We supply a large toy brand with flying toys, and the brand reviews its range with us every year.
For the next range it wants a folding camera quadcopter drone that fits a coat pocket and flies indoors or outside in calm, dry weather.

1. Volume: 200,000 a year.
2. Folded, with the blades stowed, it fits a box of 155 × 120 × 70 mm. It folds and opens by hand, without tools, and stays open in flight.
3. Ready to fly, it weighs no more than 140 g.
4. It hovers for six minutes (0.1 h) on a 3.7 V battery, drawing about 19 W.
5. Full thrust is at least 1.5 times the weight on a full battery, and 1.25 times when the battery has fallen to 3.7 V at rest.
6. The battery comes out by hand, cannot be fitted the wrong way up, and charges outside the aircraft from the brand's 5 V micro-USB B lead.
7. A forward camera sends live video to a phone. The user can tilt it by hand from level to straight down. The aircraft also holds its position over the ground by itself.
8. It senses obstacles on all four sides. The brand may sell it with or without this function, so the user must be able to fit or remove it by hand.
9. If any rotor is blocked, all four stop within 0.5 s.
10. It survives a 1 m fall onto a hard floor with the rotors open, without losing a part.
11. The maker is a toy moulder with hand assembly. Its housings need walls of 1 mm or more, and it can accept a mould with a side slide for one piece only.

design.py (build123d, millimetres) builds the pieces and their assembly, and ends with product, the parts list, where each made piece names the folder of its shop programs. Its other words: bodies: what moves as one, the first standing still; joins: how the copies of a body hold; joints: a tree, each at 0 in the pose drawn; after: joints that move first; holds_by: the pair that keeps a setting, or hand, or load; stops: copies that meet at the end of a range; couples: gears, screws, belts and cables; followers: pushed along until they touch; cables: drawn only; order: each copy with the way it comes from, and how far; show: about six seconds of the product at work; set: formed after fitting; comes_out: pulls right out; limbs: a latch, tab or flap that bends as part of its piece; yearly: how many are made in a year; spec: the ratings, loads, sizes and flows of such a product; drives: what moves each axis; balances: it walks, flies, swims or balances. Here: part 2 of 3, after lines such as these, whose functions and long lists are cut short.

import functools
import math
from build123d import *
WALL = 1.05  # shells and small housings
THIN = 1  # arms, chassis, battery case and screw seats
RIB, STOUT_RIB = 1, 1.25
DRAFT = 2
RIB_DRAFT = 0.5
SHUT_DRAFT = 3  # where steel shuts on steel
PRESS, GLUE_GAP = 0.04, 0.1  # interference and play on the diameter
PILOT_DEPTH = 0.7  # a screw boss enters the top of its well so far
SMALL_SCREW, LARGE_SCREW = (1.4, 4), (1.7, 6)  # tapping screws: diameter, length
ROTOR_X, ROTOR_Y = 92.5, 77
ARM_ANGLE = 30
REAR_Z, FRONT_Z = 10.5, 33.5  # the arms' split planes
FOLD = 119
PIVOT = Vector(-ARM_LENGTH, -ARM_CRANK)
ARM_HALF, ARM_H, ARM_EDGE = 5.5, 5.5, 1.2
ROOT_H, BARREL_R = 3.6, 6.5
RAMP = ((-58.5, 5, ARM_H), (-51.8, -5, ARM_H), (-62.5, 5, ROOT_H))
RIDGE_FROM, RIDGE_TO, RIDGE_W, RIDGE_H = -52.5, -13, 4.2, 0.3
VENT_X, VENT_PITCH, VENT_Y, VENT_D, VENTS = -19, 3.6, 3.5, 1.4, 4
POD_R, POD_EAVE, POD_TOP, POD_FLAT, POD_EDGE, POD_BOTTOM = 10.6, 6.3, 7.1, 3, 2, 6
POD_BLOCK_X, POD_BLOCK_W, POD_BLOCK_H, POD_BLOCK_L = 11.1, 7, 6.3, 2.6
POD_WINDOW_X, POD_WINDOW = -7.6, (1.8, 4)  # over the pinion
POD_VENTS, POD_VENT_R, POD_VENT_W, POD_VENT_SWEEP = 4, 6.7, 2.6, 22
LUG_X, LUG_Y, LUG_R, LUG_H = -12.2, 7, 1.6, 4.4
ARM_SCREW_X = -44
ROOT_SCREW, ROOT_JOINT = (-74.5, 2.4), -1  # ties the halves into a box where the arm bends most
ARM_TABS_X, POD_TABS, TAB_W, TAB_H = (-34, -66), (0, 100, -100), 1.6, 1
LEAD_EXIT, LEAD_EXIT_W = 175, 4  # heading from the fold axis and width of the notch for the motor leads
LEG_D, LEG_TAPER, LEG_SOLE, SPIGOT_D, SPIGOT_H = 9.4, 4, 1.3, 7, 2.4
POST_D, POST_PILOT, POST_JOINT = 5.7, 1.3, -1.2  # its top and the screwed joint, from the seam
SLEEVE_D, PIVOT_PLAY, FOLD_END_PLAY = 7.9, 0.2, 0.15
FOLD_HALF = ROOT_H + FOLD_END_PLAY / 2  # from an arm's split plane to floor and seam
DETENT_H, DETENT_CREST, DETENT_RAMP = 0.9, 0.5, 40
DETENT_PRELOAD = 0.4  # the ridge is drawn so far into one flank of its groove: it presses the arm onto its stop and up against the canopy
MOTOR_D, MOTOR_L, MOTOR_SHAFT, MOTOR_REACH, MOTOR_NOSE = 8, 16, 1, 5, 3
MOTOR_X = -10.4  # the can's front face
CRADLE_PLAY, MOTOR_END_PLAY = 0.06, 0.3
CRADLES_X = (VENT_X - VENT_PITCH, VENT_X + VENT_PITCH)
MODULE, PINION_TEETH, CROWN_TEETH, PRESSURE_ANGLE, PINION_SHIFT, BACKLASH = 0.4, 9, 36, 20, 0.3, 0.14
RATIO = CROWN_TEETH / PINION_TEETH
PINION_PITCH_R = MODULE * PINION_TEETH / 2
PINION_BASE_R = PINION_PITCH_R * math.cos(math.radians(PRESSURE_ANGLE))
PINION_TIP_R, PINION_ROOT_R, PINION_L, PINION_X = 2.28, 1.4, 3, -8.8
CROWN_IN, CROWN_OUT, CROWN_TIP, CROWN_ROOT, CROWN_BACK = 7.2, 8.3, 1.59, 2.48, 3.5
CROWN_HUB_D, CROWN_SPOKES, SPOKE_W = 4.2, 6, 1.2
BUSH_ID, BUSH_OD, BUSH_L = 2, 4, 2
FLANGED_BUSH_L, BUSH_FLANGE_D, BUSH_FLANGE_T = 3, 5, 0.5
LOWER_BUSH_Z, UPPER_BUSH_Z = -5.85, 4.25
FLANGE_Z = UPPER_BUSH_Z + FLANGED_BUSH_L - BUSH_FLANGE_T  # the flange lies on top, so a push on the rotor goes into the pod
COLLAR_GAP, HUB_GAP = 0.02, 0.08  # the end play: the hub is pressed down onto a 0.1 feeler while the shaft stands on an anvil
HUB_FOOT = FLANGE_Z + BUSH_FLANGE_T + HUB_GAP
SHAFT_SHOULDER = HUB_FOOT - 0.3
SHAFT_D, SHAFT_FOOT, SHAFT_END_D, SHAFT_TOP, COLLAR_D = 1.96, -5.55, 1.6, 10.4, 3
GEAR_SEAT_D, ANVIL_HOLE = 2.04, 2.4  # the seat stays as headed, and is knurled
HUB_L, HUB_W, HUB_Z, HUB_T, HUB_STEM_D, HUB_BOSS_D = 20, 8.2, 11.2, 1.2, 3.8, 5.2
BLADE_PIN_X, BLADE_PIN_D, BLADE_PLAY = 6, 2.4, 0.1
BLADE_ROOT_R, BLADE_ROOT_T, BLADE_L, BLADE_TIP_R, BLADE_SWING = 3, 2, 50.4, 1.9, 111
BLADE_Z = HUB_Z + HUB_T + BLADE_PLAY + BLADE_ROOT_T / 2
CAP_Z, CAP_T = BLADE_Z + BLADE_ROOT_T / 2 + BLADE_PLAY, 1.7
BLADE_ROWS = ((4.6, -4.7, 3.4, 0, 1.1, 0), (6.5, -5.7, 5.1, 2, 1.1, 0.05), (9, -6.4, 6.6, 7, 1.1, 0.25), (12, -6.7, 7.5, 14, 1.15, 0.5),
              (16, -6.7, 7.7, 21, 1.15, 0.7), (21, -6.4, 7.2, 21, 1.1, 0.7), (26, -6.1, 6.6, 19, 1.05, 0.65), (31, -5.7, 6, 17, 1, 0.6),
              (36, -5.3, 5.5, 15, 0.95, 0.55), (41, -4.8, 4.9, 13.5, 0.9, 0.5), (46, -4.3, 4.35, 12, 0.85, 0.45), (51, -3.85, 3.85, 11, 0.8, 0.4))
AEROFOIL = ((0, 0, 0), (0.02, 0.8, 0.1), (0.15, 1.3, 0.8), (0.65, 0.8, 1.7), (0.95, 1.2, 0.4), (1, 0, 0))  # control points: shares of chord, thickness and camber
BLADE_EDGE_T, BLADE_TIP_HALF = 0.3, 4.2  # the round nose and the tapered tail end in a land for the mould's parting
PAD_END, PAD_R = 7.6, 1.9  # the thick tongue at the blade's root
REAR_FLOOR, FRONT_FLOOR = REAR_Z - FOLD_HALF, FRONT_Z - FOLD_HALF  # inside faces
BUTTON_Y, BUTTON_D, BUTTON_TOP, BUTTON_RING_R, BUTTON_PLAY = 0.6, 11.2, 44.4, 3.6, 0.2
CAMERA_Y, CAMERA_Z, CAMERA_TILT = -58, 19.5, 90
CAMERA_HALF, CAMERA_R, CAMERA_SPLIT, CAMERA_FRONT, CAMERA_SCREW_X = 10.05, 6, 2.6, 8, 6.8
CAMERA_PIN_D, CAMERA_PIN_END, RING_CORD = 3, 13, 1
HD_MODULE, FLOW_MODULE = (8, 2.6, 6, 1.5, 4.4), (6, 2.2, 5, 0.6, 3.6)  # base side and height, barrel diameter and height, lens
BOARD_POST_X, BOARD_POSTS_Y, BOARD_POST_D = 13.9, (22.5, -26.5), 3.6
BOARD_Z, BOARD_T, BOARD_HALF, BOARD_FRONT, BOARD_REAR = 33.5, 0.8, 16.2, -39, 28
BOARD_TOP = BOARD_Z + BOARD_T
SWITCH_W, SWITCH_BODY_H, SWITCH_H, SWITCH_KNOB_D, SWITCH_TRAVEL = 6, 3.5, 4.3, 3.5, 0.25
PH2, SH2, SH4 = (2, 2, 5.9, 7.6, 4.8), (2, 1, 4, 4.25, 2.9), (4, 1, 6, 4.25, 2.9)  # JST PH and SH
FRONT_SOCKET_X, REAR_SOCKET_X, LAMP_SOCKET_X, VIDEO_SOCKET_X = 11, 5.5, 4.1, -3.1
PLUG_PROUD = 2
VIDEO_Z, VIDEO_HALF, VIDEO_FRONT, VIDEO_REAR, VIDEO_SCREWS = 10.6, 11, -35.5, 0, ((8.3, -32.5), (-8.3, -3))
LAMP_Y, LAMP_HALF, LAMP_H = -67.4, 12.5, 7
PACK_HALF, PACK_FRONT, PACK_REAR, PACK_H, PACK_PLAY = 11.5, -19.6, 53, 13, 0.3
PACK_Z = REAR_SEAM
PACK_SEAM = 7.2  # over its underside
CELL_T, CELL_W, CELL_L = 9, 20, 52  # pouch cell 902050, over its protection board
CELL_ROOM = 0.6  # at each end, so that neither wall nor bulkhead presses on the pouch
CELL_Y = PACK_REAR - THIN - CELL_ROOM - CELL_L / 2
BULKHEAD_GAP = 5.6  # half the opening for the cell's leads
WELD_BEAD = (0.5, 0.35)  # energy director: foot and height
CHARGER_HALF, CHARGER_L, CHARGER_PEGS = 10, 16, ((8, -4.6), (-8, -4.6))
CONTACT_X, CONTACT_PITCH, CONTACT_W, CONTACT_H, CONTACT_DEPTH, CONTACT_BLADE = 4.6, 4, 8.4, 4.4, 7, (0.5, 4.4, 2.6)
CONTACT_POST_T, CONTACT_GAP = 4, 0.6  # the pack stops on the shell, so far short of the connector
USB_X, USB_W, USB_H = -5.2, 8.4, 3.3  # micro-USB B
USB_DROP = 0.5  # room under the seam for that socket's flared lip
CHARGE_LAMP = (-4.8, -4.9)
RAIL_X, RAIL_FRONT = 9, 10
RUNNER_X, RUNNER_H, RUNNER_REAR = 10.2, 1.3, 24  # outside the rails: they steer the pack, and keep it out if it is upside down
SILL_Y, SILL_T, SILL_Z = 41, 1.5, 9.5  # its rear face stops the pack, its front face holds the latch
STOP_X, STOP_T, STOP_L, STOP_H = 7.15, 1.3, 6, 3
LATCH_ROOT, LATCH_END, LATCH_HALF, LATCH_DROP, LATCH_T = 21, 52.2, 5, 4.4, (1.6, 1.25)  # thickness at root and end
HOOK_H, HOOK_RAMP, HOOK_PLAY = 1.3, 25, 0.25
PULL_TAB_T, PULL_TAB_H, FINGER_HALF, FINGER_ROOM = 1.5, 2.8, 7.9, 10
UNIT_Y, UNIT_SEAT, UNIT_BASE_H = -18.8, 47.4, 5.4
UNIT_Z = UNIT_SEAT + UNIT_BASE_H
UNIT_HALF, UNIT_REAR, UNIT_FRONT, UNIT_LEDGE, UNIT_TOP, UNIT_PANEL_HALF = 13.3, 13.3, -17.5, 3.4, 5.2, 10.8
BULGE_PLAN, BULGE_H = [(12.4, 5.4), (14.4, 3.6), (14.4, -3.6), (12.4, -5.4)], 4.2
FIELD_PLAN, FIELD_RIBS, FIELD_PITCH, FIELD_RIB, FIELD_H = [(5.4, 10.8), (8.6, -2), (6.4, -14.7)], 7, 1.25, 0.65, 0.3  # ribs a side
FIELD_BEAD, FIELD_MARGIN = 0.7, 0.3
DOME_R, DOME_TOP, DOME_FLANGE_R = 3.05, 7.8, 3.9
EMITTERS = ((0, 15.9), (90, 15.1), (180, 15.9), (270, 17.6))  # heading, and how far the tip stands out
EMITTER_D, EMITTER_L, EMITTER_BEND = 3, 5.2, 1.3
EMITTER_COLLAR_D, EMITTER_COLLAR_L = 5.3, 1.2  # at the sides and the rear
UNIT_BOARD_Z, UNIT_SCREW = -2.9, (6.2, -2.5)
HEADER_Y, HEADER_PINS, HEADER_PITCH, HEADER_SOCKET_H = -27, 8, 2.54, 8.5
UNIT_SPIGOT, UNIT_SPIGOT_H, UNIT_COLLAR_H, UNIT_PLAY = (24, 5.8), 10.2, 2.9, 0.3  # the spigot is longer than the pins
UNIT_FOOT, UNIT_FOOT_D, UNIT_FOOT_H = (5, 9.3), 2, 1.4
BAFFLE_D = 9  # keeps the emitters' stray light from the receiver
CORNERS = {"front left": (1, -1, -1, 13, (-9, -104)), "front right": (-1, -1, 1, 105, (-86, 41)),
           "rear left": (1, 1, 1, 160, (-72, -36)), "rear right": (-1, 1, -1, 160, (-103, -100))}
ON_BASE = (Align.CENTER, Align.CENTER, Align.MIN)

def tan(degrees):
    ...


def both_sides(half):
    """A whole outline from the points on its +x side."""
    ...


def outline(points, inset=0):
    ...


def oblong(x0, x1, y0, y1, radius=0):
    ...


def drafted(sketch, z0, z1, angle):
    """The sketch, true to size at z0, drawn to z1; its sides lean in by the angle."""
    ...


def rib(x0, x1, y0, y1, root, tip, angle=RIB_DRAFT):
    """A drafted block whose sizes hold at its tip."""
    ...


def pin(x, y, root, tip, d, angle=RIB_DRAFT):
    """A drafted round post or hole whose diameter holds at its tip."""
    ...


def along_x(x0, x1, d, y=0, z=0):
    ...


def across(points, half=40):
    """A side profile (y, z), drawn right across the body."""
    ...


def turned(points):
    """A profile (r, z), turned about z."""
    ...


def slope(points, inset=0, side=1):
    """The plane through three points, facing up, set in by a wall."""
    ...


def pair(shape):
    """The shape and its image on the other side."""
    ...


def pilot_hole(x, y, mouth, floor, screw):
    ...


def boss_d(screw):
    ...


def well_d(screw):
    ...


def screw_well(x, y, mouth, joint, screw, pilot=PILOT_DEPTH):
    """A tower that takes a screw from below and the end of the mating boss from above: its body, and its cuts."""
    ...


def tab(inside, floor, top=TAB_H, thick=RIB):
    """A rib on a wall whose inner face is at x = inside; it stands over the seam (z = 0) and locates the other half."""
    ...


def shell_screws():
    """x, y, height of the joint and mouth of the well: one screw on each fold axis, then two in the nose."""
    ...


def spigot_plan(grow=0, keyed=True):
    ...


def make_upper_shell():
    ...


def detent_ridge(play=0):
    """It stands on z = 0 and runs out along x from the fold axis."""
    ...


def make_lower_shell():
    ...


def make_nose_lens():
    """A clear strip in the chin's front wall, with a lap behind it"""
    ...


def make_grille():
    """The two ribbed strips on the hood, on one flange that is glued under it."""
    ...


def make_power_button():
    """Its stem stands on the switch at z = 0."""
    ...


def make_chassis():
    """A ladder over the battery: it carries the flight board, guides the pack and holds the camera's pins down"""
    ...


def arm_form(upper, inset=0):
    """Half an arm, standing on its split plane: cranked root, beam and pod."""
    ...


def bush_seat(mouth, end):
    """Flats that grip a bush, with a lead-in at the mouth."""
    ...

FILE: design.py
def arm_half(upper):
    """What top and bottom share: the hollow form, the screw lugs, the motor's cradles, the vents and the bush's seat."""
    boss = UPPER_BUSH_Z + 0.25 if upper else 0.2 - LOWER_BUSH_Z - BUSH_L
    with BuildPart() as half:
        add(arm_form(upper))
        with BuildPart(mode=Mode.PRIVATE) as block:
            add(drafted(oblong(POD_BLOCK_X - POD_BLOCK_L, POD_BLOCK_X, -POD_BLOCK_W / 2, POD_BLOCK_W / 2, 0.8), 0, POD_BLOCK_H if upper else POD_BOTTOM - POD_EDGE, DRAFT))
            if upper:
                fillet(block.edges().group_by(Axis.Z)[-1], 0.5)
        add(block.part)
        with BuildPart(mode=Mode.PRIVATE) as lugs:
            with BuildSketch(mode=Mode.PRIVATE) as plan, Locations((LUG_X, 0)):
                SlotCenterToCenter(2 * LUG_Y, 2 * LUG_R, rotation=90)
            add(drafted(plan.sketch, 0, LUG_H if upper else THIN, 1))
            if upper:
                fillet(lugs.edges().group_by(Axis.Z)[-1], 0.7)
        add(lugs.part)
        add(arm_form(upper, THIN), mode=Mode.SUBTRACT)
        # cradles that centre the motor, with a wall at each end
        front, rear = MOTOR_X + MOTOR_END_PLAY / 2, MOTOR_X - MOTOR_L - MOTOR_END_PLAY / 2
        for x in (front + 0.05 + RIB / 2, *CRADLES_X, rear - 0.05 - RIB / 2):
            add(rib(x - RIB / 2, x + RIB / 2, 0.7 - ARM_HALF, ARM_HALF - 0.7, ARM_H - 0.8, 0))
        add(along_x(rear, front, MOTOR_D + CRADLE_PLAY), mode=Mode.SUBTRACT)
        add(along_x(front, front + 1.5, MOTOR_NOSE + 0.4), mode=Mode.SUBTRACT)
        add(along_x(rear - 2, rear, MOTOR_D - 2), mode=Mode.SUBTRACT)
        # the rotor's wash goes in at the top's vents, past gear and motor, and out at the bottom's
        with BuildSketch(Plane.XY.offset(ARM_H - THIN - 0.4)), Locations((VENT_X, 0)), GridLocations(VENT_PITCH, 2 * VENT_Y, VENTS, 2):
            Circle(VENT_D / 2)
        with BuildSketch(Plane.XY.offset(ARM_H - THIN - 0.4)), PolarLocations(0, POD_VENTS, 180 / POD_VENTS):
            SlotArc(Edge.make_circle(POD_VENT_R, start_angle=-POD_VENT_SWEEP / 2, end_angle=POD_VENT_SWEEP / 2), POD_VENT_W)
        extrude(amount=4, mode=Mode.SUBTRACT)
        add(pin(0, 0, (POD_TOP if upper else POD_BOTTOM) - THIN / 2, boss, BUSH_OD + 2 * STOUT_RIB, 0))
        add(bush_seat(FLANGE_Z, boss) if upper else bush_seat(boss, -LOWER_BUSH_Z), mode=Mode.SUBTRACT)
    return half.part


def lead_exit():
    """A notch from the split line up through the roof, so that a motor is laid in with its plug on"""
    return Location(PIVOT, (0, 0, LEAD_EXIT)) * rib(SLEEVE_D / 2 + THIN + 0.1, BARREL_R + 1, -LEAD_EXIT_W / 2, LEAD_EXIT_W / 2, -0.5, ROOT_H, SHUT_DRAFT)


def make_arm_top(hand=1):
    with BuildPart() as top:
        add(arm_half(True))
        add(drafted(oblong(RIDGE_FROM, RIDGE_TO, -RIDGE_W / 2, RIDGE_W / 2, 0.8), ARM_H, ARM_H + RIDGE_H, 30))
        with BuildSketch(Plane.XY.offset(ARM_H - THIN - 0.4)), Locations((POD_WINDOW_X, 0)):
            RectangleRounded(*POD_WINDOW, 0.3)
        extrude(amount=4, mode=Mode.SUBTRACT)
        add(pin(0, 0, FLANGE_Z, POD_TOP, BUSH_FLANGE_D + 0.2, 0), mode=Mode.SUBTRACT)
        with Locations((PIVOT.X, PIVOT.Y, ROOT_H - THIN)):  # the bottom's sleeve comes up through the roof
            r = (SLEEVE_D + GLUE_GAP) / 2
            add(turned([(0, 0), (r + 0.3, 0), (r, 0.3), (r, THIN), (0, THIN)]), mode=Mode.SUBTRACT)
        add(lead_exit(), mode=Mode.SUBTRACT)
        for angle in POD_TABS:
            add(Rot(180, 0, angle) * tab(POD_R - THIN - 0.05, THIN - POD_EAVE - 0.2))
        add(Pos(*ROOT_SCREW) * Rot(0, 0, 100) * rib(0, 2.5, -TAB_W / 2, TAB_W / 2, ROOT_H - THIN, 0))  # web from the root's boss to the wall
        for x, y, joint, high in ((ARM_SCREW_X, 0, 0, ARM_H), (*ROOT_SCREW, ROOT_JOINT, ROOT_H)):
            add(pin(x, y, high - THIN, joint, boss_d(SMALL_SCREW)))
            add(pilot_hole(x, y, joint, high - THIN, SMALL_SCREW), mode=Mode.SUBTRACT)
        for y in (LUG_Y, -LUG_Y):
            add(pilot_hole(LUG_X, y, 0, LUG_H, SMALL_SCREW), mode=Mode.SUBTRACT)
        if hand < 0:
            mirror(about=Plane.XZ, mode=Mode.REPLACE)
    return top.part


def groove_places():
    """Where the detent's grooves lie under the arm. Each is still short of the ridge when the open or the folded arm meets its stop."""
    short = DETENT_PRELOAD / tan(DETENT_RAMP)
    return [Location((PIVOT.X, PIVOT.Y, -FOLD_HALF), (0, 0, 90 - ARM_ANGLE + fold)) * Pos(0, way * short) for fold, way in ((0, -1), (FOLD, 1))]


def groove_pads(wall):
    """What covers the grooves inside the arm."""
    half = DETENT_CREST / 2 + wall + DETENT_H
    with BuildPart() as pads:
        add([at * rib(POST_D / 2 + 0.5, BARREL_R + 1 + wall, -half, half, 0, DETENT_H + wall, 0) for at in groove_places()])
    return pads.part


def sleeve_bore(grow=0):
    return pin(PIVOT.X, PIVOT.Y, -ROOT_H, ROOT_H, POST_D + PIVOT_PLAY + 2 * grow)


def make_arm_bottom(hand=1):
    with BuildPart() as bottom:
        add(arm_half(False).mirror(Plane.XY))
        for y in (LUG_Y, -LUG_Y):
            add(pin(LUG_X, y, -THIN, 0, SMALL_SCREW[0] + 0.2, 0), mode=Mode.SUBTRACT)
        for x in ARM_TABS_X:
            for angle in (90, -90):
                add(Pos(x, 0) * Rot(0, 0, angle) * tab(ARM_HALF - THIN, 0.8 - (ARM_H if x > RAMP[1][0] else ROOT_H)))
        # the root turns on a sleeve of its full height, and has a groove for the detent at each end of the fold
        add(groove_pads(THIN) & arm_form(False, THIN / 2).mirror(Plane.XY))
        with BuildPart(mode=Mode.PRIVATE) as sleeve:
            add(pin(PIVOT.X, PIVOT.Y, THIN - ROOT_H, ROOT_H, SLEEVE_D))
        add(sleeve.part)
        add([sleeve_bore(), pin(PIVOT.X, PIVOT.Y, -ROOT_H, 0.4 - ROOT_H, POST_D + PIVOT_PLAY, 45)], mode=Mode.SUBTRACT)
        add([at * detent_ridge(0.25) for at in groove_places()], mode=Mode.SUBTRACT)
        for tower, cuts in (screw_well(ARM_SCREW_X, 0, -ARM_H, 0, SMALL_SCREW), screw_well(*ROOT_SCREW, -ROOT_H, ROOT_JOINT, SMALL_SCREW, -ROOT_JOINT)):
            add(tower)
            add(cuts, mode=Mode.SUBTRACT)
        with Locations((0, 0, -POD_BOTTOM)):  # spigot for the leg or foot
            r, floor = (SPIGOT_D - GLUE_GAP) / 2, LOWER_BUSH_Z - THIN + POD_BOTTOM
            add(turned([(0, 0), (0, floor), (r - THIN, floor), (r - THIN, -SPIGOT_H), (r - 0.3, -SPIGOT_H), (r, 0.3 - SPIGOT_H), (r, 0)]))
        add(pin(0, 0, LOWER_BUSH_Z, LOWER_BUSH_Z - THIN, ANVIL_HOLE, 0), mode=Mode.SUBTRACT)  # an anvil backs the shaft here while the hub is pressed on
        if hand < 0:
            mirror(about=Plane.XZ, mode=Mode.REPLACE)
    return bottom.part


def make_leg(length):
    """A hollow cone that hangs from z = 0"""
    seat, floor = -SPIGOT_H - 0.2, LEG_SOLE - length
    with BuildPart() as leg:
        Cone(LEG_D / 2 - length * tan(LEG_TAPER), LEG_D / 2, length, align=(Align.CENTER, Align.CENTER, Align.MAX))
        fillet(leg.edges().group_by(Axis.Z)[0], 1.2)
        bore = SPIGOT_D / 2 - 0.1
        add(turned([(0, 0), (SPIGOT_D / 2, 0), (SPIGOT_D / 2, seat), (bore, seat - 0.1), (bore - (seat - floor) * tan(LEG_TAPER), floor), (0, floor)]), mode=Mode.SUBTRACT)
    return leg.part


def involute(angle):
    return math.tan(angle) - angle


def pinion_half_tooth(r):
    """Half the angle of a pinion tooth at that radius, in radians."""
    thickness = MODULE * (math.pi / 2 + 2 * PINION_SHIFT * tan(PRESSURE_ANGLE))
    return thickness / (2 * PINION_PITCH_R) + involute(math.radians(PRESSURE_ANGLE)) - involute(math.acos(min(PINION_BASE_R / r, 1)))


def make_pinion():
    """Nine involute teeth, one of them toward -x"""
    flank = lambda r, side: (-r * math.cos(pinion_half_tooth(r)), side * r * math.sin(pinion_half_tooth(r)))
    radii = [PINION_BASE_R + (PINION_TIP_R - PINION_BASE_R) * f for f in (0, 0.1, 0.3, 0.6, 1)]
    with BuildSketch() as tooth:
        with BuildLine():
            for side in (1, -1):
                Spline(*[flank(r, side) for r in radii])
            Polyline(flank(radii[0], 1), flank(PINION_ROOT_R - 0.2, 1), flank(PINION_ROOT_R - 0.2, -1), flank(radii[0], -1))
            Line(flank(PINION_TIP_R, 1), flank(PINION_TIP_R, -1))
        make_face()
    with BuildPart() as pinion:
        with BuildSketch():
            Circle(PINION_ROOT_R)
            with PolarLocations(0, PINION_TEETH):
                add(tooth.sketch)
        extrude(amount=PINION_L)
        r = (MOTOR_SHAFT - PRESS) / 2
        add(turned([(0, 0), (r + 0.2, 0), (r, 0.3), (r, PINION_L), (0, PINION_L)]), mode=Mode.SUBTRACT)
    return pinion.part


def crown_tooth_section(radius):
    """At each radius the crown's tooth is the rack that rolls on the pinion there."""
    rolling = radius / RATIO
    lean = math.tan(math.acos(PINION_BASE_R / rolling))
    half = math.pi * radius / CROWN_TEETH - rolling * pinion_half_tooth(rolling) - BACKLASH / 2
    return Plane.YZ.offset(radius) * outline(both_sides([(half + (z - rolling) * lean, z) for z in (CROWN_TIP, CROWN_ROOT)]))


def make_crown_gear():
    """Spoked wheel, from the pinion's axis; it is fitted with its teeth upward"""
    foot, r = -CROWN_BACK, (GEAR_SEAT_D - PRESS / 2) / 2
    with BuildPart() as tooth:
        loft([crown_tooth_section(CROWN_IN), crown_tooth_section(CROWN_OUT - 0.05)])
    with BuildPart() as gear:
        with BuildSketch(Plane.XY.offset(CROWN_ROOT)):
            Circle(CROWN_OUT)
            Circle(CROWN_IN - 0.5, mode=Mode.SUBTRACT)
            with PolarLocations(CROWN_IN / 2, CROWN_SPOKES):
                Rectangle(CROWN_IN, SPOKE_W)
        extrude(amount=CROWN_BACK - CROWN_ROOT)
        add(pin(0, 0, CROWN_BACK, foot, CROWN_HUB_D - 0.1))
        with PolarLocations(0, CROWN_TEETH, 180 / CROWN_TEETH):
            add(tooth.part)
        add(turned([(0, foot), (r + 0.2, foot), (r, foot + 0.3), (r, CROWN_BACK), (0, CROWN_BACK)]), mode=Mode.SUBTRACT)
    return gear.part


def shaft_profile(extra=0):
    """(r, z) from foot to top; extra is stock on the journals."""
    r, seat, end, collar_top = SHAFT_D / 2 + extra, GEAR_SEAT_D / 2, SHAFT_END_D / 2, UPPER_BUSH_Z - COLLAR_GAP
    return [(0, SHAFT_FOOT), (r - 0.3, SHAFT_FOOT), (r, SHAFT_FOOT + 0.3), (r, -CROWN_BACK), (seat, 0.1 - CROWN_BACK), (seat, CROWN_BACK), (COLLAR_D / 2, CROWN_BACK),
            (COLLAR_D / 2, collar_top), (r, collar_top), (r, SHAFT_SHOULDER - 0.1), (r - 0.1, SHAFT_SHOULDER), (end, SHAFT_SHOULDER), (end, SHAFT_TOP - 0.3),
            (end - 0.3, SHAFT_TOP), (0, SHAFT_TOP)]


def make_rotor_shaft():
    """The collar takes the lift. The knurls for gear and hub are drawn plain"""
    with BuildPart() as shaft:
        revolve(Plane.XZ * outline(shaft_profile()), Axis.Z)
    return shaft.part


def make_bush():
    with BuildPart() as bush:
        Cylinder(BUSH_OD / 2, BUSH_L, align=ON_BASE)
        Hole(BUSH_ID / 2)
        chamfer(bush.edges().filter_by(GeomType.CIRCLE), 0.1)
    return bush.part


def make_flanged_bush():
    with BuildPart() as bush:
        Cylinder(BUSH_OD / 2, FLANGED_BUSH_L, align=ON_BASE)
        with Locations((0, 0, FLANGED_BUSH_L - BUSH_FLANGE_T)):
            Cylinder(BUSH_FLANGE_D / 2, BUSH_FLANGE_T, align=ON_BASE)
        Hole(BUSH_ID / 2)
        chamfer(bush.edges().group_by(Axis.Z)[0] + bush.edges().group_by(Axis.Z)[-1], 0.1)
    return bush.part


def make_motor_can():
    with BuildPart() as can:
        Cylinder(MOTOR_D / 2, MOTOR_L, align=(Align.CENTER, Align.CENTER, Align.MAX))
        fillet(can.edges().group_by(Axis.Z)[-1], 0.4)
        Cylinder(MOTOR_NOSE / 2, 0.5, align=ON_BASE)
        with Locations((0, 0, -MOTOR_L)):
            Cylinder(MOTOR_D / 2 - 0.5, 0.8, mode=Mode.SUBTRACT)  # the brush cap lies inside the rim
        add(pin(0, 0, 0.5, 2 - MOTOR_L, MOTOR_SHAFT + 0.06, 0), mode=Mode.SUBTRACT)
    return can.part


def make_motor_shaft():
    with BuildPart() as shaft:
        add(pin(0, 0, 2.1 - MOTOR_L, MOTOR_REACH, MOTOR_SHAFT, 0))
        chamfer(shaft.edges().group_by(Axis.Z)[-1], 0.1)
    return shaft.part


# ---------------------------------------------------------------- rotors

def make_hub():
    plate = HUB_Z + HUB_T
    with BuildPart() as hub:
        with BuildSketch(Plane.XY.offset(HUB_Z)):
            SlotOverall(HUB_L, HUB_W)
        extrude(amount=HUB_T)
        add(pin(0, 0, HUB_Z, HUB_FOOT, HUB_STEM_D))
        add(pin(0, 0, plate, CAP_Z, HUB_BOSS_D, 0))  # the blades' necks stop against it
        with Locations((BLADE_PIN_X, 0, 0), (-BLADE_PIN_X, 0, 0)):
            r, top = BLADE_PIN_D / 2, CAP_Z + 0.6
            add(turned([(0, plate), (r, plate), (r, top - 0.3), (r - 0.3, top), (0, top)]))
        add(pin(0, 0, HUB_FOOT, HUB_Z, SHAFT_END_D - PRESS / 2, 0), mode=Mode.SUBTRACT)  # deeper than the shaft reaches
        add(pilot_hole(0, 0, CAP_Z, HUB_Z, SMALL_SCREW), mode=Mode.SUBTRACT)
    return hub.part


def make_hub_cap():
    with BuildPart() as cap:
        with BuildSketch():
            SlotOverall(HUB_L, HUB_W)
        extrude(amount=CAP_T, taper=DRAFT)
        fillet(cap.edges().group_by(Axis.Z)[-1], 0.5)
        with Locations((0, 0, CAP_T)):
            CounterBoreHole(SMALL_SCREW[0] / 2 + 0.1, well_d(SMALL_SCREW) / 2, CAP_T - THIN)
        add(pair(pin(BLADE_PIN_X, 0, 0, 0.75, BLADE_PIN_D + 0.15, 0)), mode=Mode.SUBTRACT)
    return cap.part


def blade_line(row, face):
    """Control points across a blade station: face 1 is its back, -1 its belly, 0 its camber line. The leading edge is at -y."""
    x, lead, trail, angle, thick, camber = row
    return [(x, (y := lead + share * (trail - lead)), camber * (arch - 0.5) - y * tan(angle) + face * (BLADE_EDGE_T + (thick - BLADE_EDGE_T) * swell) / 2 / math.cos(math.radians(angle)))
            for share, swell, arch in AEROFOIL]


@functools.cache
def blade_body():
    with BuildPart() as sheet:
        sections = []
        for row in BLADE_ROWS:
            back, belly = blade_line(row, 1), blade_line(row, -1)
            with BuildLine(mode=Mode.PRIVATE) as section:
                Bezier(*back)
                Line(back[-1], belly[-1])
                Bezier(*reversed(belly))
                Line(belly[0], back[0])
            sections.append(Face(section.wire()))
        loft(sections)
        with BuildSketch():  # the tip and its round corners
            add(oblong(BLADE_L - BLADE_TIP_R, BLADE_L + 2, -BLADE_TIP_HALF - 1, BLADE_TIP_HALF + 1))
            add(oblong(0, BLADE_L, -BLADE_TIP_HALF, BLADE_TIP_HALF, BLADE_TIP_R), mode=Mode.SUBTRACT)
        extrude(amount=5, both=True, mode=Mode.SUBTRACT)
    neck = BLADE_ROWS[0][0] - 0.3
    with BuildPart() as blade:
        with BuildSketch():
            with BuildLine():
                Polyline((PAD_END + 0.6, PAD_R - 0.1), (neck, BLADE_ROOT_R - 0.05), (0, BLADE_ROOT_R))
                ThreePointArc((0, BLADE_ROOT_R), (-BLADE_ROOT_R, 0), (0, -BLADE_ROOT_R))
                Polyline((0, -BLADE_ROOT_R), (neck, 0.05 - BLADE_ROOT_R), (PAD_END + 0.6, 0.1 - PAD_R))
                ThreePointArc((PAD_END + 0.6, 0.1 - PAD_R), (PAD_END + PAD_R, 0), (PAD_END + 0.6, PAD_R - 0.1))
            make_face()
            Circle(BLADE_PIN_D / 2 + BLADE_PLAY, mode=Mode.SUBTRACT)
        extrude(amount=BLADE_ROOT_T / 2, both=True)
        add(sheet.part)
        with BuildSketch(Plane.XY.offset(BLADE_ROOT_T / 2)) as dish:
            Polygon((neck, -2.1), (PAD_END + 1, -0.8), (PAD_END + 1, 0.8), (neck, 2.1), align=None)
            fillet(dish.vertices(), 0.6)
        extrude(amount=-0.3, mode=Mode.SUBTRACT)
    return blade.part


def make_blade(hand=-1):
    """As drawn it turns clockwise; the other hand is its mirror image."""
    with BuildPart() as blade:
        add(blade_body())
        if hand > 0:
            mirror(about=Plane.XZ, mode=Mode.REPLACE)
    return blade.part


# ---------------------------------------------------------------- camera: x is the tilt axis, z the line of sight

def camera_back_form(inset=0):
    half, r = CAMERA_HALF - inset, CAMERA_R - inset
    with BuildPart() as form:
        add(along_x(-half, half, 2 * r))
        add(drafted(oblong(-half, half, -r - 1, r + 1), 0, -CAMERA_R - 1, 1), mode=Mode.INTERSECT)
        add(drafted(oblong(-half, half, -r, r), 0, CAMERA_SPLIT, 0))
    return form.part


def make_camera_back():
    with BuildPart() as back:
        add(camera_back_form())
        add(along_x(-CAMERA_PIN_END, CAMERA_PIN_END, CAMERA_PIN_D))
        chamfer(back.edges().group_by(Axis.X)[0] + back.edges().group_by(Axis.X)[-1], 0.3)
        with BuildPart(mode=Mode.PRIVATE) as room:
            add(camera_back_form(WALL))
            for side in (1, -1):
                add(screw_well(side * CAMERA_SCREW_X, 0, -CAMERA_R, CAMERA_SPLIT - PILOT_DEPTH, SMALL_SCREW)[0], mode=Mode.SUBTRACT)
        add(room.part, mode=Mode.SUBTRACT)
        for side in (1, -1):
            add(screw_well(side * CAMERA_SCREW_X, 0, -CAMERA_R, CAMERA_SPLIT - PILOT_DEPTH, SMALL_SCREW)[1], mode=Mode.SUBTRACT)
        add(drafted(oblong(-3.4, 3.4, -0.7, 0.7, 0.5), -CAMERA_R - 1, 0, 0), mode=Mode.SUBTRACT)  # slot for the flat cable
    return back.part


def camera_front_form(inset=0):
    return drafted(oblong(inset - CAMERA_HALF, CAMERA_HALF - inset, inset - CAMERA_R, CAMERA_R - inset), CAMERA_SPLIT, CAMERA_FRONT - inset, RIB_DRAFT)


def make_camera_front():
    inner, joint, side = CAMERA_FRONT - WALL, CAMERA_SPLIT - PILOT_DEPTH, HD_MODULE[0] / 2 + 0.1
    with BuildPart() as front:
        add(camera_front_form())
        chamfer(front.edges().group_by(Axis.Z)[-1], 0.6)
        add(camera_front_form(WALL), mode=Mode.SUBTRACT)
        add(pair(pin(CAMERA_SCREW_X, 0, inner, joint, boss_d(SMALL_SCREW))))
        add(pair(rib(side, CAMERA_HALF - 0.5, -RIB / 2, RIB / 2, inner, inner - 2.9, 0)))
        add(pair(pilot_hole(CAMERA_SCREW_X, 0, joint, inner - 0.5, SMALL_SCREW)), mode=Mode.SUBTRACT)
        r = HD_MODULE[4] / 2 + 0.1
        add(turned([(0, inner), (r, inner), (r, inner + 0.5), (r + 0.5, CAMERA_FRONT), (0, CAMERA_FRONT)]), mode=Mode.SUBTRACT)
    return front.part


def make_camera_module(size):
    """Sensor base, barrel and lens; the barrel's face lies on z = 0."""
    side, base, barrel_d, barrel, lens_d = size
    with BuildPart() as module:
        add(drafted(oblong(-side / 2, side / 2, -side / 2, side / 2, 0.4), -barrel - base, -barrel, 0))
        add(pin(0, 0, -barrel, 0, barrel_d, 0))
        add(turned([(0, 0), (lens_d / 2, 0), (lens_d / 2, 0.8), (lens_d / 2 - 0.6, 0.8), (0.8, 0.4), (0, 0.5)]))
    return module.part


def make_friction_ring():
    """O-ring 3 x 1."""
    with BuildPart() as ring:
        Torus((CAMERA_PIN_D + RING_CORD) / 2, RING_CORD / 2)
    return ring.part


# ---------------------------------------------------------------- obstacle unit

@functools.cache
def unit_form(upper, inset=0):
    plan = oblong(inset - UNIT_HALF, UNIT_HALF - inset, UNIT_FRONT + inset, UNIT_REAR - inset, max(1 - inset, 0.3))
    bulges = outline(both_sides(BULGE_PLAN), inset)
    with BuildPart() as form:
        if upper:
            add(drafted(plan, 0, UNIT_LEDGE - inset, DRAFT))
            add(drafted(oblong(inset - UNIT_PANEL_HALF, UNIT_PANEL_HALF - inset, UNIT_FRONT + inset, UNIT_REAR - inset), 0, UNIT_TOP - inset, DRAFT))
            with BuildPart(mode=Mode.PRIVATE) as humps:
                add(drafted(bulges, 0, BULGE_H + 0.6 - inset, DRAFT))
                for side in (1, -1):
                    split(bisect_by=slope(((UNIT_PANEL_HALF, 0, BULGE_H + 0.4), (14, 1, UNIT_LEDGE), (14, -1, UNIT_LEDGE)), inset, side), keep=Keep.BOTTOM)
            add(humps.part)
        else:
            add(drafted(plan, 0, inset - UNIT_BASE_H, DRAFT))
            add(drafted(bulges, 0, inset - UNIT_BASE_H, DRAFT))
        if not inset:
            for way, face in ((0, BULGE_PLAN[1][0]), (90, UNIT_REAR), (180, BULGE_PLAN[1][0])):
                collar = Rot(0, 0, way) * along_x(face - WALL / 2, face + EMITTER_COLLAR_L, EMITTER_COLLAR_D)
                add(collar.split(Plane.XY, Keep.TOP if upper else Keep.BOTTOM))
    return form.part


def emitter_holes():
    return [Rot(0, 0, heading) * along_x(9, 20, EMITTER_D + 0.2) for heading, _ in EMITTERS]


def field_spans(x):
    """Where the rib at x runs: from edge to edge of the field, broken by the dome."""
    rear, widest, front = FIELD_PLAN
    ends = [y + (widest[1] - y) * max(x - edge, 0) / (widest[0] - edge) for edge, y in (front, rear)]
    gap = math.sqrt(max((DOME_R + 0.4) ** 2 - (x - FIELD_RIB / 2) ** 2, 0))
    return [(ends[0], -gap), (gap, ends[1])] if gap else [ends]


def make_obstacle_cover():
    board_top = UNIT_BOARD_Z + BOARD_T
    with BuildPart() as cover:
        add(unit_form(True))
        add(unit_form(True, WALL), mode=Mode.SUBTRACT)
        with BuildSketch(Plane.XY.offset(UNIT_TOP)):  # the field of fine ribs
            for k in range(FIELD_RIBS):
                x = (k + 0.5) * FIELD_PITCH
                for y0, y1 in field_spans(x):
                    add(oblong(x - FIELD_RIB / 2, x + FIELD_RIB / 2, y0, y1))
            mirror(about=Plane.YZ)
        extrude(amount=FIELD_H)
        with BuildSketch(Plane.XY.offset(UNIT_TOP)):  # and the bead along each side of it
            edge = [(x + FIELD_MARGIN, y) for x, y in FIELD_PLAN]
            add(outline([*edge, *[(x + FIELD_BEAD, y) for x, y in reversed(edge)]]))
            mirror(about=Plane.YZ)
        extrude(amount=FIELD_H)
        for x, z in ((UNIT_PANEL_HALF - 0.65, UNIT_TOP), (UNIT_HALF - 0.65, UNIT_LEDGE)):  # beads along the two steps
            add(pair(drafted(oblong(x - 0.4, x + 0.4, UNIT_FRONT + 0.8, UNIT_REAR - 0.8), z, z + FIELD_H, 30)))
        add(pin(0, 0, UNIT_TOP - WALL, UNIT_TOP, 2 * DOME_R + 0.2, 0), mode=Mode.SUBTRACT)
        add(emitter_holes(), mode=Mode.SUBTRACT)
        add(pin(0, 0, UNIT_TOP - WALL, board_top + 0.15, BAFFLE_D + 2 * WALL))
        add(pin(0, 0, board_top, UNIT_TOP - WALL, BAFFLE_D - 0.1), mode=Mode.SUBTRACT)
        add(pair(pin(*UNIT_SCREW, UNIT_TOP - WALL, board_top, boss_d(LARGE_SCREW))))
        add(pair(pilot_hole(*UNIT_SCREW, board_top, UNIT_TOP - WALL - 0.2, LARGE_SCREW)), mode=Mode.SUBTRACT)
    return cover.part

def make_obstacle_base():
    floor = WALL - UNIT_BASE_H
    with BuildPart() as base:
        add(unit_form(False))
        add(unit_form(False, WALL), mode=Mode.SUBTRACT)
        add(emitter_holes(), mode=Mode.SUBTRACT)
        for side in (1, -1):
            tower, cuts = screw_well(side * UNIT_SCREW[0], UNIT_SCREW[1], -UNIT_BASE_H, UNIT_BOARD_Z, LARGE_SCREW, 0)
            add(tower)
            add(cuts, mode=Mode.SUBTRACT)
        for heading, inside in ((90, UNIT_REAR - WALL), (270, -UNIT_FRONT - WALL)):
            for y in (7, -7):
                add(Rot(0, 0, heading) * Pos(0, y) * tab(inside, floor))
        with BuildPart(mode=Mode.PRIVATE) as spigot:  # it shrouds the pins, and finds first the hood's keyed hole and then their socket
            tip = -UNIT_BASE_H - UNIT_SPIGOT_H
            add(drafted(spigot_plan(-UNIT_PLAY / 2), -UNIT_BASE_H, tip, RIB_DRAFT))
            bore = drafted(spigot_plan(-UNIT_PLAY / 2 - WALL - 0.1, False), tip, floor, RIB_DRAFT)
            add(bore, mode=Mode.SUBTRACT)
            chamfer(spigot.edges().group_by(Axis.Z)[0], 0.3)
        with Locations((0, HEADER_Y - UNIT_Y)):
            add(spigot.part)
            add(bore, mode=Mode.SUBTRACT)
        add(pair(pin(*UNIT_FOOT, -UNIT_BASE_H, -UNIT_BASE_H - UNIT_FOOT_H, UNIT_FOOT_D, SHUT_DRAFT)))  # a press on the unit's rear goes to the hood, not into the pins
    return base.part


def make_sensor_dome():
    """Passes infrared, and scatters it down onto the receiver from its frosted inside. Its flange is glued under the cover"""
    flange, centre, inner = UNIT_TOP - WALL, DOME_TOP - DOME_R, DOME_R - WALL
    with BuildPart() as dome:
        with BuildSketch(Plane.XZ):
            with BuildLine():
                Polyline((inner, centre), (inner + 0.07, flange - WALL), (DOME_FLANGE_R, flange - WALL), (DOME_FLANGE_R, flange), (DOME_R, flange), (DOME_R, centre))
                CenterArc((0, centre), DOME_R, 0, 90)
                Line((0, DOME_TOP), (0, centre + inner))
                CenterArc((0, centre), inner, 0, 90)
            make_face()
        revolve(axis=Axis.Z)
    return dome.part


def make_emitter():
    """3 mm infrared LED with its tip at the origin, looking along +x, and its leads bent down."""
    r, bend = EMITTER_D / 2, -EMITTER_L - EMITTER_BEND
    with BuildPart() as led:
        with BuildSketch():
            with BuildLine():
                Polyline((0, 0), (-EMITTER_L, 0), (-EMITTER_L, r + 0.4), (1 - EMITTER_L, r + 0.4), (1 - EMITTER_L, r), (-r, r))
                CenterArc((-r, 0), r, 0, 90)
            make_face()
        revolve(axis=Axis.X)
        for y in (HEADER_PITCH / 2, -HEADER_PITCH / 2):
            add(rib(bend, 0.2 - EMITTER_L, y - 0.25, y + 0.25, -0.25, 0.25, 0))
            add(rib(bend - 0.25, bend + 0.25, y - 0.25, y + 0.25, UNIT_BOARD_Z - 0.8, 0.25, 0))
    return led.part


def header_pins():
    return [((k - (HEADER_PINS - 1) / 2) * HEADER_PITCH, 0) for k in range(HEADER_PINS)]


def make_pin_header():
    """Hangs under a board whose underside is z = 0."""
    with BuildPart() as header:
        Box(HEADER_PINS * HEADER_PITCH, 2.5, 2.5, align=(Align.CENTER, Align.CENTER, Align.MAX))
        with BuildSketch(Plane.XY.offset(2)), Locations(*header_pins()):
            Rectangle(0.64, 0.64)
        extrude(amount=-14.5)
    return header.part


def make_pin_socket():
    with BuildPart() as socket:
        Box(HEADER_PINS * HEADER_PITCH + 0.4, 2.5, HEADER_SOCKET_H, align=ON_BASE)
        with BuildSketch(Plane.XY.offset(HEADER_SOCKET_H)), Locations(*header_pins()):
            Rectangle(0.62, 0.62)  # the contacts grip the pins
        extrude(amount=-6.5, mode=Mode.SUBTRACT)
        with BuildSketch(), Locations(*header_pins()):
            Rectangle(0.6, 0.3)
        extrude(amount=-3)
    return socket.part


# ---------------------------------------------------------------- battery pack: z = 0 is its seam

def pack_form(upper, inset=0):
    plan = oblong(inset - PACK_HALF, PACK_HALF - inset, PACK_FRONT + inset, PACK_REAR - inset, 1.4 - inset)
    return drafted(plan, 0, PACK_H - PACK_SEAM - inset if upper else inset - PACK_SEAM, 1)


def pack_ports():
    """Notches in the lid for the contact socket and the charging socket."""
    return [rib(x - w / 2, x + w / 2, PACK_FRONT - 1, PACK_FRONT + 1.6, -1, h, SHUT_DRAFT) for x, w, h in ((CONTACT_X, CONTACT_W + 0.1, CONTACT_H + 0.1), (USB_X, USB_W - 0.4, USB_H))]


def usb_relief():
    """A notch in the tray's rim: the charging socket's mouth overhangs its board, and flares below the board's top."""
    half = USB_W / 2 - 0.05
    return rib(USB_X - half, USB_X + half, PACK_FRONT - 1, PACK_FRONT + 1.6, 1, -USB_DROP, SHUT_DRAFT)


def make_pack_lid():
    """As welded: closed over the cell."""
    top = PACK_H - PACK_SEAM
    with BuildPart() as lid:
        add(pack_form(True))
        chamfer(lid.edges().group_by(Axis.Z)[-1], 0.6)
        add(pack_form(True, THIN), mode=Mode.SUBTRACT)
        add(pack_ports(), mode=Mode.SUBTRACT)
        add(pin(*CHARGE_LAMP, top - THIN, top, 1.6, 0), mode=Mode.SUBTRACT)
        for x, y in CHARGER_PEGS:  # these hold the charger board down
            add(pin(x, y, top - THIN, 0, 3.2))
            add(pin(x, y, 0, 1.5, 1.3, 0), mode=Mode.SUBTRACT)
    return lid.part


def weld_bead():
    """The energy director on the lid's rim, which melts into the tray's."""
    foot, high = WELD_BEAD
    with BuildPart() as bead:
        with BuildSketch(mode=Mode.PRIVATE) as middle:
            add(oblong(THIN / 2 - PACK_HALF, PACK_HALF - THIN / 2, PACK_FRONT + THIN / 2, PACK_REAR - THIN / 2, 1.4 - THIN / 2))
        with BuildSketch(Plane.XZ):
            with Locations((PACK_HALF - THIN / 2, 0)):
                Polygon((-foot / 2, 0), (0, -high), (foot / 2, 0), align=None)
        sweep(path=middle.wire())
        add(pack_ports(), mode=Mode.SUBTRACT)
    return bead.part


def latch_gap():
    """Side profile (y, z) of the room between the latch and the tray."""
    under = -PACK_SEAM - LATCH_DROP
    return [(LATCH_ROOT, -PACK_SEAM - (LATCH_END - LATCH_ROOT) * tan(RIB_DRAFT)), (LATCH_ROOT, under + LATCH_T[0]), (LATCH_END, under + LATCH_T[1]), (LATCH_END, -PACK_SEAM)]


def latch():
    """A lever under the tray. Its square hook drops in ahead of the sill; a fingertip presses it up and pulls on the tab."""
    under, hook, heel = -PACK_SEAM - LATCH_DROP, SILL_Y - SILL_T - HOOK_PLAY, LATCH_ROOT - LATCH_T[0]
    tab_front = LATCH_END - PULL_TAB_T
    with BuildPart() as lever:
        add(drafted(oblong(-LATCH_HALF, LATCH_HALF, heel - LATCH_DROP, LATCH_END), -PACK_SEAM, under - PULL_TAB_H, RIB_DRAFT))
        add(across([(heel - LATCH_DROP, -PACK_SEAM), (heel, under), (hook - 0.5 - HOOK_H / tan(HOOK_RAMP), under), (hook - 0.5, under - HOOK_H), (hook, under - HOOK_H),
                    (hook, under), (tab_front - 0.1, under), (tab_front, under - PULL_TAB_H), (LATCH_END, under - PULL_TAB_H), (LATCH_END, -PACK_SEAM)]), mode=Mode.INTERSECT)
        add(across(latch_gap()), mode=Mode.SUBTRACT)
        add(rib(STOUT_RIB - LATCH_HALF, LATCH_HALF - STOUT_RIB, heel - LATCH_DROP - 1, heel, under, -PACK_SEAM), mode=Mode.SUBTRACT)  # leaves two gussets
    return lever.part


def make_pack_tray():
    floor, cell_front = THIN - PACK_SEAM, CELL_Y - CELL_L / 2 - CELL_ROOM
    with BuildPart() as tray_:
        add(pack_form(False))
        chamfer(tray_.edges().group_by(Axis.Z)[0], 0.6)
        add(pack_form(False, THIN), mode=Mode.SUBTRACT)
        add(usb_relief(), mode=Mode.SUBTRACT)
        for x, y in CHARGER_PEGS:
            add(pin(x, y, floor, -BOARD_T, 2.4))
            add(pin(x, y, -BOARD_T, 1.2, 1.2, 0))
        add(pair(rib(RAIL_X - RIB / 2 - 0.3, RAIL_X + RIB / 2 - 0.3, PACK_FRONT + 0.6, PACK_FRONT + 4, floor, -BOARD_T)))
        add(pair(rib(BULKHEAD_GAP, PACK_HALF - THIN / 2, cell_front - RIB, cell_front, floor, 0)))  # a bulkhead keeps the cell off the charger board
        add(pair(rib(BULKHEAD_GAP, PACK_HALF - THIN - 0.1, cell_front - RIB, cell_front, 0, 2 * TAB_H, 0)))  # and locates the lid
        nose, inner, outer = PACK_FRONT + 1.5, RUNNER_X - RIB / 2, RUNNER_X + RIB / 2
        runner = outline([(inner + 0.3, nose), (outer - 0.2, nose), (outer, nose + 1.5), (outer, RUNNER_REAR), (inner, RUNNER_REAR), (inner, nose + 1.5)])
        add(pair(drafted(runner, -PACK_SEAM, -PACK_SEAM - RUNNER_H, 0)))
        lean = STOP_H * tan(RIB_DRAFT)  # the lugs that land on the sill
        add(pair(Pos(STOP_X, 0) * across([(SILL_Y, -PACK_SEAM), (SILL_Y + lean, -PACK_SEAM - STOP_H), (SILL_Y + STOP_L - STOP_H, -PACK_SEAM - STOP_H), (SILL_Y + STOP_L, -PACK_SEAM)], STOP_T / 2)))
        add(latch())
    return tray_.part


def make_cell():
    with BuildPart() as cell:
        Box(CELL_W, CELL_L, CELL_T, align=ON_BASE)
        fillet(cell.edges().filter_by(Axis.Y), 2)
    return cell.part


def contact_blades(play=0, room=0):
    t, reach, high = CONTACT_BLADE
    return [rib(x - t / 2 - play, x + t / 2 + play, -CONTACT_GAP, reach + room, (CONTACT_H - high - room) / 2, (CONTACT_H + high + room) / 2, 0)
            for x in (CONTACT_PITCH / 2, -CONTACT_PITCH / 2)]


def make_contact_socket():
    """On the charger board; its mouth lies on y = 0, and has a funnel for each blade."""
    with BuildPart() as socket:
        add(rib(-CONTACT_W / 2, CONTACT_W / 2, 0, CONTACT_DEPTH, 0, CONTACT_H, 0))
        add(contact_blades(0.02, CONTACT_GAP), mode=Mode.SUBTRACT)
        chamfer(socket.faces().sort_by(Axis.Y)[0].edges().filter_by(Axis.Z).sort_by(Axis.X)[1:-1], 0.5)
        add(pair(pin(CONTACT_PITCH / 2, CONTACT_DEPTH - 2, 0, -2, 1.2, 0)))
    return socket.part


def make_contact_plug():
    """Two blades on a post that hangs from the flight board."""
    top = BOARD_Z - PACK_Z - PACK_SEAM
    with BuildPart() as plug:
        add(rib(-CONTACT_W / 2, CONTACT_W / 2, -CONTACT_GAP - CONTACT_POST_T, -CONTACT_GAP, 0, top, 0))
        add(contact_blades())
        add(pair(pin(CONTACT_PITCH / 2, -CONTACT_GAP - CONTACT_POST_T / 2, top, top + 2, 1.2, 0)))
    return plug.part


# ---------------------------------------------------------------- boards and plugs

CONTACT_TAIL_Y, SOCKET_TAIL_Y = PACK_FRONT - CONTACT_GAP - CONTACT_POST_T / 2, PACK_FRONT + CONTACT_DEPTH - 2
PH_PIN_BACK = 6.25  # from the socket's mouth to its pins
# Sockets on the flight board: kind, x, y of the mouth, the way it faces
SOCKETS = {"front left": (PH2, FRONT_SOCKET_X, BOARD_FRONT, -1), "front right": (PH2, -FRONT_SOCKET_X, BOARD_FRONT, -1),
           "rear left": (PH2, REAR_SOCKET_X, BOARD_REAR, 1), "rear right": (PH2, -REAR_SOCKET_X, BOARD_REAR, 1),
           "lamp": (SH2, LAMP_SOCKET_X, BOARD_FRONT + 0.6, -1), "video": (SH4, VIDEO_SOCKET_X, BOARD_FRONT + 0.6, -1)}
LAMP_PADS = ((-1.8, 3.5), (1.8, 3.5))
CELL_PADS, THERMISTOR_PAD = ((0.6, -4.6), (4.2, -4.6)), (-2.2, -4.2)
UNIT_BOARD = (1.2 - UNIT_HALF, UNIT_HALF - 1.2, UNIT_FRONT + 2.3, UNIT_REAR - 2.3)
CHARGER_BOARD = (-CHARGER_HALF, CHARGER_HALF, PACK_FRONT + 1.1, PACK_FRONT + 1.1 + CHARGER_L)
FLIGHT_BOARD = (-BOARD_HALF, BOARD_HALF, BOARD_FRONT, BOARD_REAR)
LAMP_BOARD = (-LAMP_HALF, LAMP_HALF, 0, LAMP_H)
BOARD_CORNER = 1
BOARD_SCREW_HOLE, CONTACT_HOLE, CELL_HOLE, LAMP_HOLE, PEG_HOLE = 2, 1.5, 1.1, 0.8, 1.4


def bare_board(box, holes):
    with BuildPart() as board:
        with BuildSketch():
            add(oblong(*box, BOARD_CORNER))
            for d, places in holes:
                with Locations(*places):
                    Circle(d / 2, mode=Mode.SUBTRACT)
        extrude(amount=BOARD_T)
    return board.part


def board_screws():
    return [(side * BOARD_POST_X, y) for y in BOARD_POSTS_Y for side in (1, -1)]


def emitter_leads():
    return [tuple(Vector(tip - EMITTER_L - EMITTER_BEND, side * HEADER_PITCH / 2).rotate(Axis.Z, heading))[:2] for heading, tip in EMITTERS for side in (1, -1)]


def contact_tails(y):
    """Plus, then minus."""
    return [(CONTACT_X + side * CONTACT_PITCH / 2, y) for side in (1, -1)]


def unit_screws():
    return [(side * UNIT_SCREW[0], UNIT_SCREW[1]) for side in (1, -1)]


def make_flight_board():
    motor_pins = [(x + dx, y - way * PH_PIN_BACK) for kind, x, y, way in SOCKETS.values() if kind == PH2 for dx in (1, -1)]
    return bare_board(FLIGHT_BOARD, [(BOARD_SCREW_HOLE, board_screws()), (0.75, motor_pins), (1, [(x, HEADER_Y) for x, _ in header_pins()]), (CONTACT_HOLE, contact_tails(CONTACT_TAIL_Y))])


def make_obstacle_board():
    return bare_board(UNIT_BOARD, [(BOARD_SCREW_HOLE, unit_screws()), (0.9, emitter_leads()), (1, [(x, HEADER_Y - UNIT_Y) for x, _ in header_pins()])])


def make_charger_board():
    return bare_board(CHARGER_BOARD, [(PEG_HOLE, CHARGER_PEGS), (CONTACT_HOLE, contact_tails(SOCKET_TAIL_Y)), (CELL_HOLE, CELL_PADS), (LAMP_HOLE, [THERMISTOR_PAD])])


def make_lamp_board():
    return bare_board(LAMP_BOARD, [(LAMP_HOLE, LAMP_PADS)])


def make_video_module():
    """Wi-Fi video module: board, processor, memory, crystal and two flat-cable sockets."""
    with BuildPart() as module:
        add(bare_board((-VIDEO_HALF, VIDEO_HALF, VIDEO_FRONT, VIDEO_REAR), [(SMALL_SCREW[0] + 0.3, VIDEO_SCREWS)]))
        for x0, x1, y0, y1, high in ((-4, 4, -21, -13, 0.9), (3, 8, -9, -4, 1.6), (-8, -5, -13, -10.5, 0.8), (-9.5, -2.5, -35, -31.5, 1.2), (-1.5, 5.5, -35, -31.5, 1.2)):
            add(rib(x0, x1, y0, y1, BOARD_T, BOARD_T + high, 0))
    return module.part


def plug_nose(kind, play=0):
    _, _, wide, deep, high = kind
    with BuildPart() as nose:
        add(rib(0.5 - wide / 2 - play, wide / 2 - 0.5 + play, 0, -0.65 * deep, 0.5 - play, high - 0.6 + play, 0))
        add(rib(-0.5 - play, 0.5 + play, 0, -0.5 * deep, high - 0.7, high + play, 0))  # key
    return nose.part


def make_socket(kind):
    """Side entry; its mouth lies on y = 0 and faces +y."""
    poles, pitch, wide, deep, high = kind
    with BuildPart() as socket:
        add(rib(-wide / 2, wide / 2, -deep, 0, 0, high, 0))
        add(plug_nose(kind, -0.01), mode=Mode.SUBTRACT)
        if kind == PH2:
            add(pair(pin(pitch / 2, -PH_PIN_BACK, 0, -3.2, 0.6, 0)))
    return socket.part


def make_plug(kind):
    _, _, wide, _, high = kind
    with BuildPart() as plug:
        add(plug_nose(kind))
        add(rib(-wide / 2, wide / 2, 0, PLUG_PROUD, 0.3, high - 0.3, 0))
    return plug.part


def make_switch_body():
    with BuildPart() as body:
        Box(SWITCH_W, SWITCH_W, SWITCH_BODY_H, align=ON_BASE)
        with GridLocations(7.4, 4.5, 2, 2):
            Box(1.6, 0.7, 0.3, align=ON_BASE)
        with Locations((0, 0, SWITCH_BODY_H)):
            Cylinder(SWITCH_KNOB_D / 2 + 0.1, 2 * (0.8 + SWITCH_TRAVEL), mode=Mode.SUBTRACT)
    return body.part


def make_switch_knob():
    with BuildPart() as knob:
        add(pin(0, 0, SWITCH_BODY_H - 0.8, SWITCH_H, SWITCH_KNOB_D, 0))
        chamfer(knob.edges().group_by(Axis.Z)[-1], 0.15)
    return knob.part


def make_brake_transistor():
    """SOT-23, with its three leads."""
    with BuildPart() as transistor:
        add(rib(-1.45, 1.45, -0.65, 0.65, 0, 1, 0))
        for x, y in ((-0.95, -1.2), (0.95, -1.2), (0, 1.2)):
            add(rib(x - 0.2, x + 0.2, 0, y, 0, 0.15, 0))
    return transistor.part


def make_safety_transistor():
    with BuildPart() as transistor:
        Box(3.3, 3.3, 0.9, align=ON_BASE)
    return transistor.part


def make_screw(screw):
    d, length = screw
    with BuildPart() as body:
        add(turned([(0, -length), (0.1 * d, -length), (d / 2, 0.8 * d - length), (d / 2, 0), (0.95 * d, 0), (0.95 * d, 0.48 * d), (0.67 * d, 0.83 * d), (0, 0.83 * d)]))
        with Locations((0, 0, 0.83 * d)):  # cross recess
            Box(1.1 * d, 0.25 * d, 0.8 * d, mode=Mode.SUBTRACT)
            Box(0.25 * d, 1.1 * d, 0.8 * d, mode=Mode.SUBTRACT)
    return body.part


# ---------------------------------------------------------------- places

FLIP = Rot(180, 0, 0)
CAMERA = Location((0, CAMERA_Y, CAMERA_Z), (90, 0, 0))
UNIT = Pos(0, UNIT_Y, UNIT_Z)
PACK = Pos(0, 0, PACK_Z + PACK_SEAM)
LAMP = Location((0, LAMP_Y, FRONT_FLOOR), (90, 0, 0))
MOTOR = Location((MOTOR_X, 0, 0), (0, 90, 0))
ENDS = {"front": ("front left", "front right"), "rear": ("rear left", "rear right")}


def heading(corner):
    side, end, *_ = CORNERS[corner]
    return round(math.degrees(math.atan2(end * tan(ARM_ANGLE), side)))


def arm_at(corner):
    side, end, *_ = CORNERS[corner]
    return Location((side * ROTOR_X, end * ROTOR_Y, REAR_Z if end > 0 else FRONT_Z), (0, 0, heading(corner)))


def hub_at(corner):
    return Location(arm_at(corner).position, (0, 0, CORNERS[corner][3]))


def blade_at(corner, k):
    return hub_at(corner) * Rot(0, 0, 180 * k) * Location((BLADE_PIN_X, 0, BLADE_Z), (0, 0, CORNERS[corner][4][k]))


def socket_at(name):
    _, x, y, way = SOCKETS[name]
    return Location((x, y, BOARD_TOP), (0, 0, 0 if way > 0 else 180))


def handed(hand):
    return [corner for corner in CORNERS if CORNERS[corner][2] == hand]


if __name__ == "__main__":
    small_screw, large_screw, emitter, ring = make_screw(SMALL_SCREW), make_screw(LARGE_SCREW), make_emitter(), make_friction_ring()
    bush, flanged_bush = make_bush(), make_flanged_bush()
    top_cw, top_ccw, bottom_cw, bottom_ccw = make_arm_top(-1), make_arm_top(1), make_arm_bottom(-1), make_arm_bottom(1)
    leg, foot = make_leg(FRONT_Z - POD_BOTTOM), make_leg(REAR_Z - POD_BOTTOM)
    can, motor_shaft, pinion, crown, shaft = make_motor_can(), make_motor_shaft(), make_pinion(), make_crown_gear(), make_rotor_shaft()
    hub, cap, blade_cw, blade_ccw = make_hub(), make_hub_cap(), make_blade(-1), make_blade(1)
    motor_socket, motor_plug, brake = make_socket(PH2), make_plug(PH2), make_brake_transistor()
    arm_screws = ((LUG_X, LUG_Y, 0), (LUG_X, -LUG_Y, 0), (ARM_SCREW_X, 0, 0), (*ROOT_SCREW, ROOT_JOINT))
    assembly = Compound(children=[
        Location() * make_lower_shell(),  # Lower shell-1
        Location() * make_upper_shell(),  # Upper shell-1
        Location() * make_chassis(),  # Chassis-1
        Location() * make_grille(),  # Grille-1
        Location() * make_nose_lens(),  # Nose lens-1
        Pos(0, BUTTON_Y, BOARD_TOP + SWITCH_H) * make_power_button(),  # Power button-1
        *[Pos(x, y, joint - THIN) * FLIP * large_screw for x, y, joint, _ in shell_screws()],  # Shell screw
        *[arm_at(c) * top_cw for c in handed(-1)],  # Arm top CW
        *[arm_at(c) * top_ccw for c in handed(1)],  # Arm top CCW
        *[arm_at(c) * bottom_cw for c in handed(-1)],  # Arm bottom CW
        *[arm_at(c) * bottom_ccw for c in handed(1)],  # Arm bottom CCW
        *[arm_at(c) * Pos(x, CORNERS[c][2] * y, joint - THIN) * FLIP * small_screw for c in CORNERS for x, y, joint in arm_screws],  # Arm screw
        *[arm_at(c) * Pos(0, 0, -POD_BOTTOM) * leg for c in ENDS["front"]],  # Front leg
        *[arm_at(c) * Pos(0, 0, -POD_BOTTOM) * foot for c in ENDS["rear"]],  # Rear foot
        *[arm_at(c) * MOTOR * can for c in CORNERS],  # Motor can
        *[arm_at(c) * MOTOR * motor_shaft for c in CORNERS],  # Motor shaft
        *[arm_at(c) * Location((PINION_X, 0, 0), (0, 90, 180)) * pinion for c in CORNERS],  # Pinion
        *[arm_at(c) * FLIP * crown for c in CORNERS],  # Crown gear
        *[arm_at(c) * shaft for c in CORNERS],  # Rotor shaft
        *[arm_at(c) * Pos(0, 0, LOWER_BUSH_Z) * bush for c in CORNERS],  # Bush
        *[arm_at(c) * Pos(0, 0, UPPER_BUSH_Z) * flanged_bush for c in CORNERS],  # Flanged bush
        *[hub_at(c) * hub for c in CORNERS],  # Hub
        *[hub_at(c) * Pos(0, 0, CAP_Z) * cap for c in CORNERS],  # Hub cap
        *[hub_at(c) * Pos(0, 0, CAP_Z + THIN) * small_screw for c in CORNERS],  # Hub screw
        *[blade_at(c, k) * blade_cw for c in handed(-1) for k in (0, 1)],  # Propeller blade CW
        *[blade_at(c, k) * blade_ccw for c in handed(1) for k in (0, 1)],  # Propeller blade CCW
        CAMERA * make_camera_back(),  # Camera back-1
        CAMERA * make_camera_front(),  # Camera front-1
        CAMERA * Pos(0, 0, CAMERA_FRONT - WALL) * make_camera_module(HD_MODULE),  # HD camera-1
        *[CAMERA * Pos(side * CAMERA_SCREW_X, 0, CAMERA_SPLIT - PILOT_DEPTH - THIN) * FLIP * small_screw for side in (1, -1)],  # Camera screw
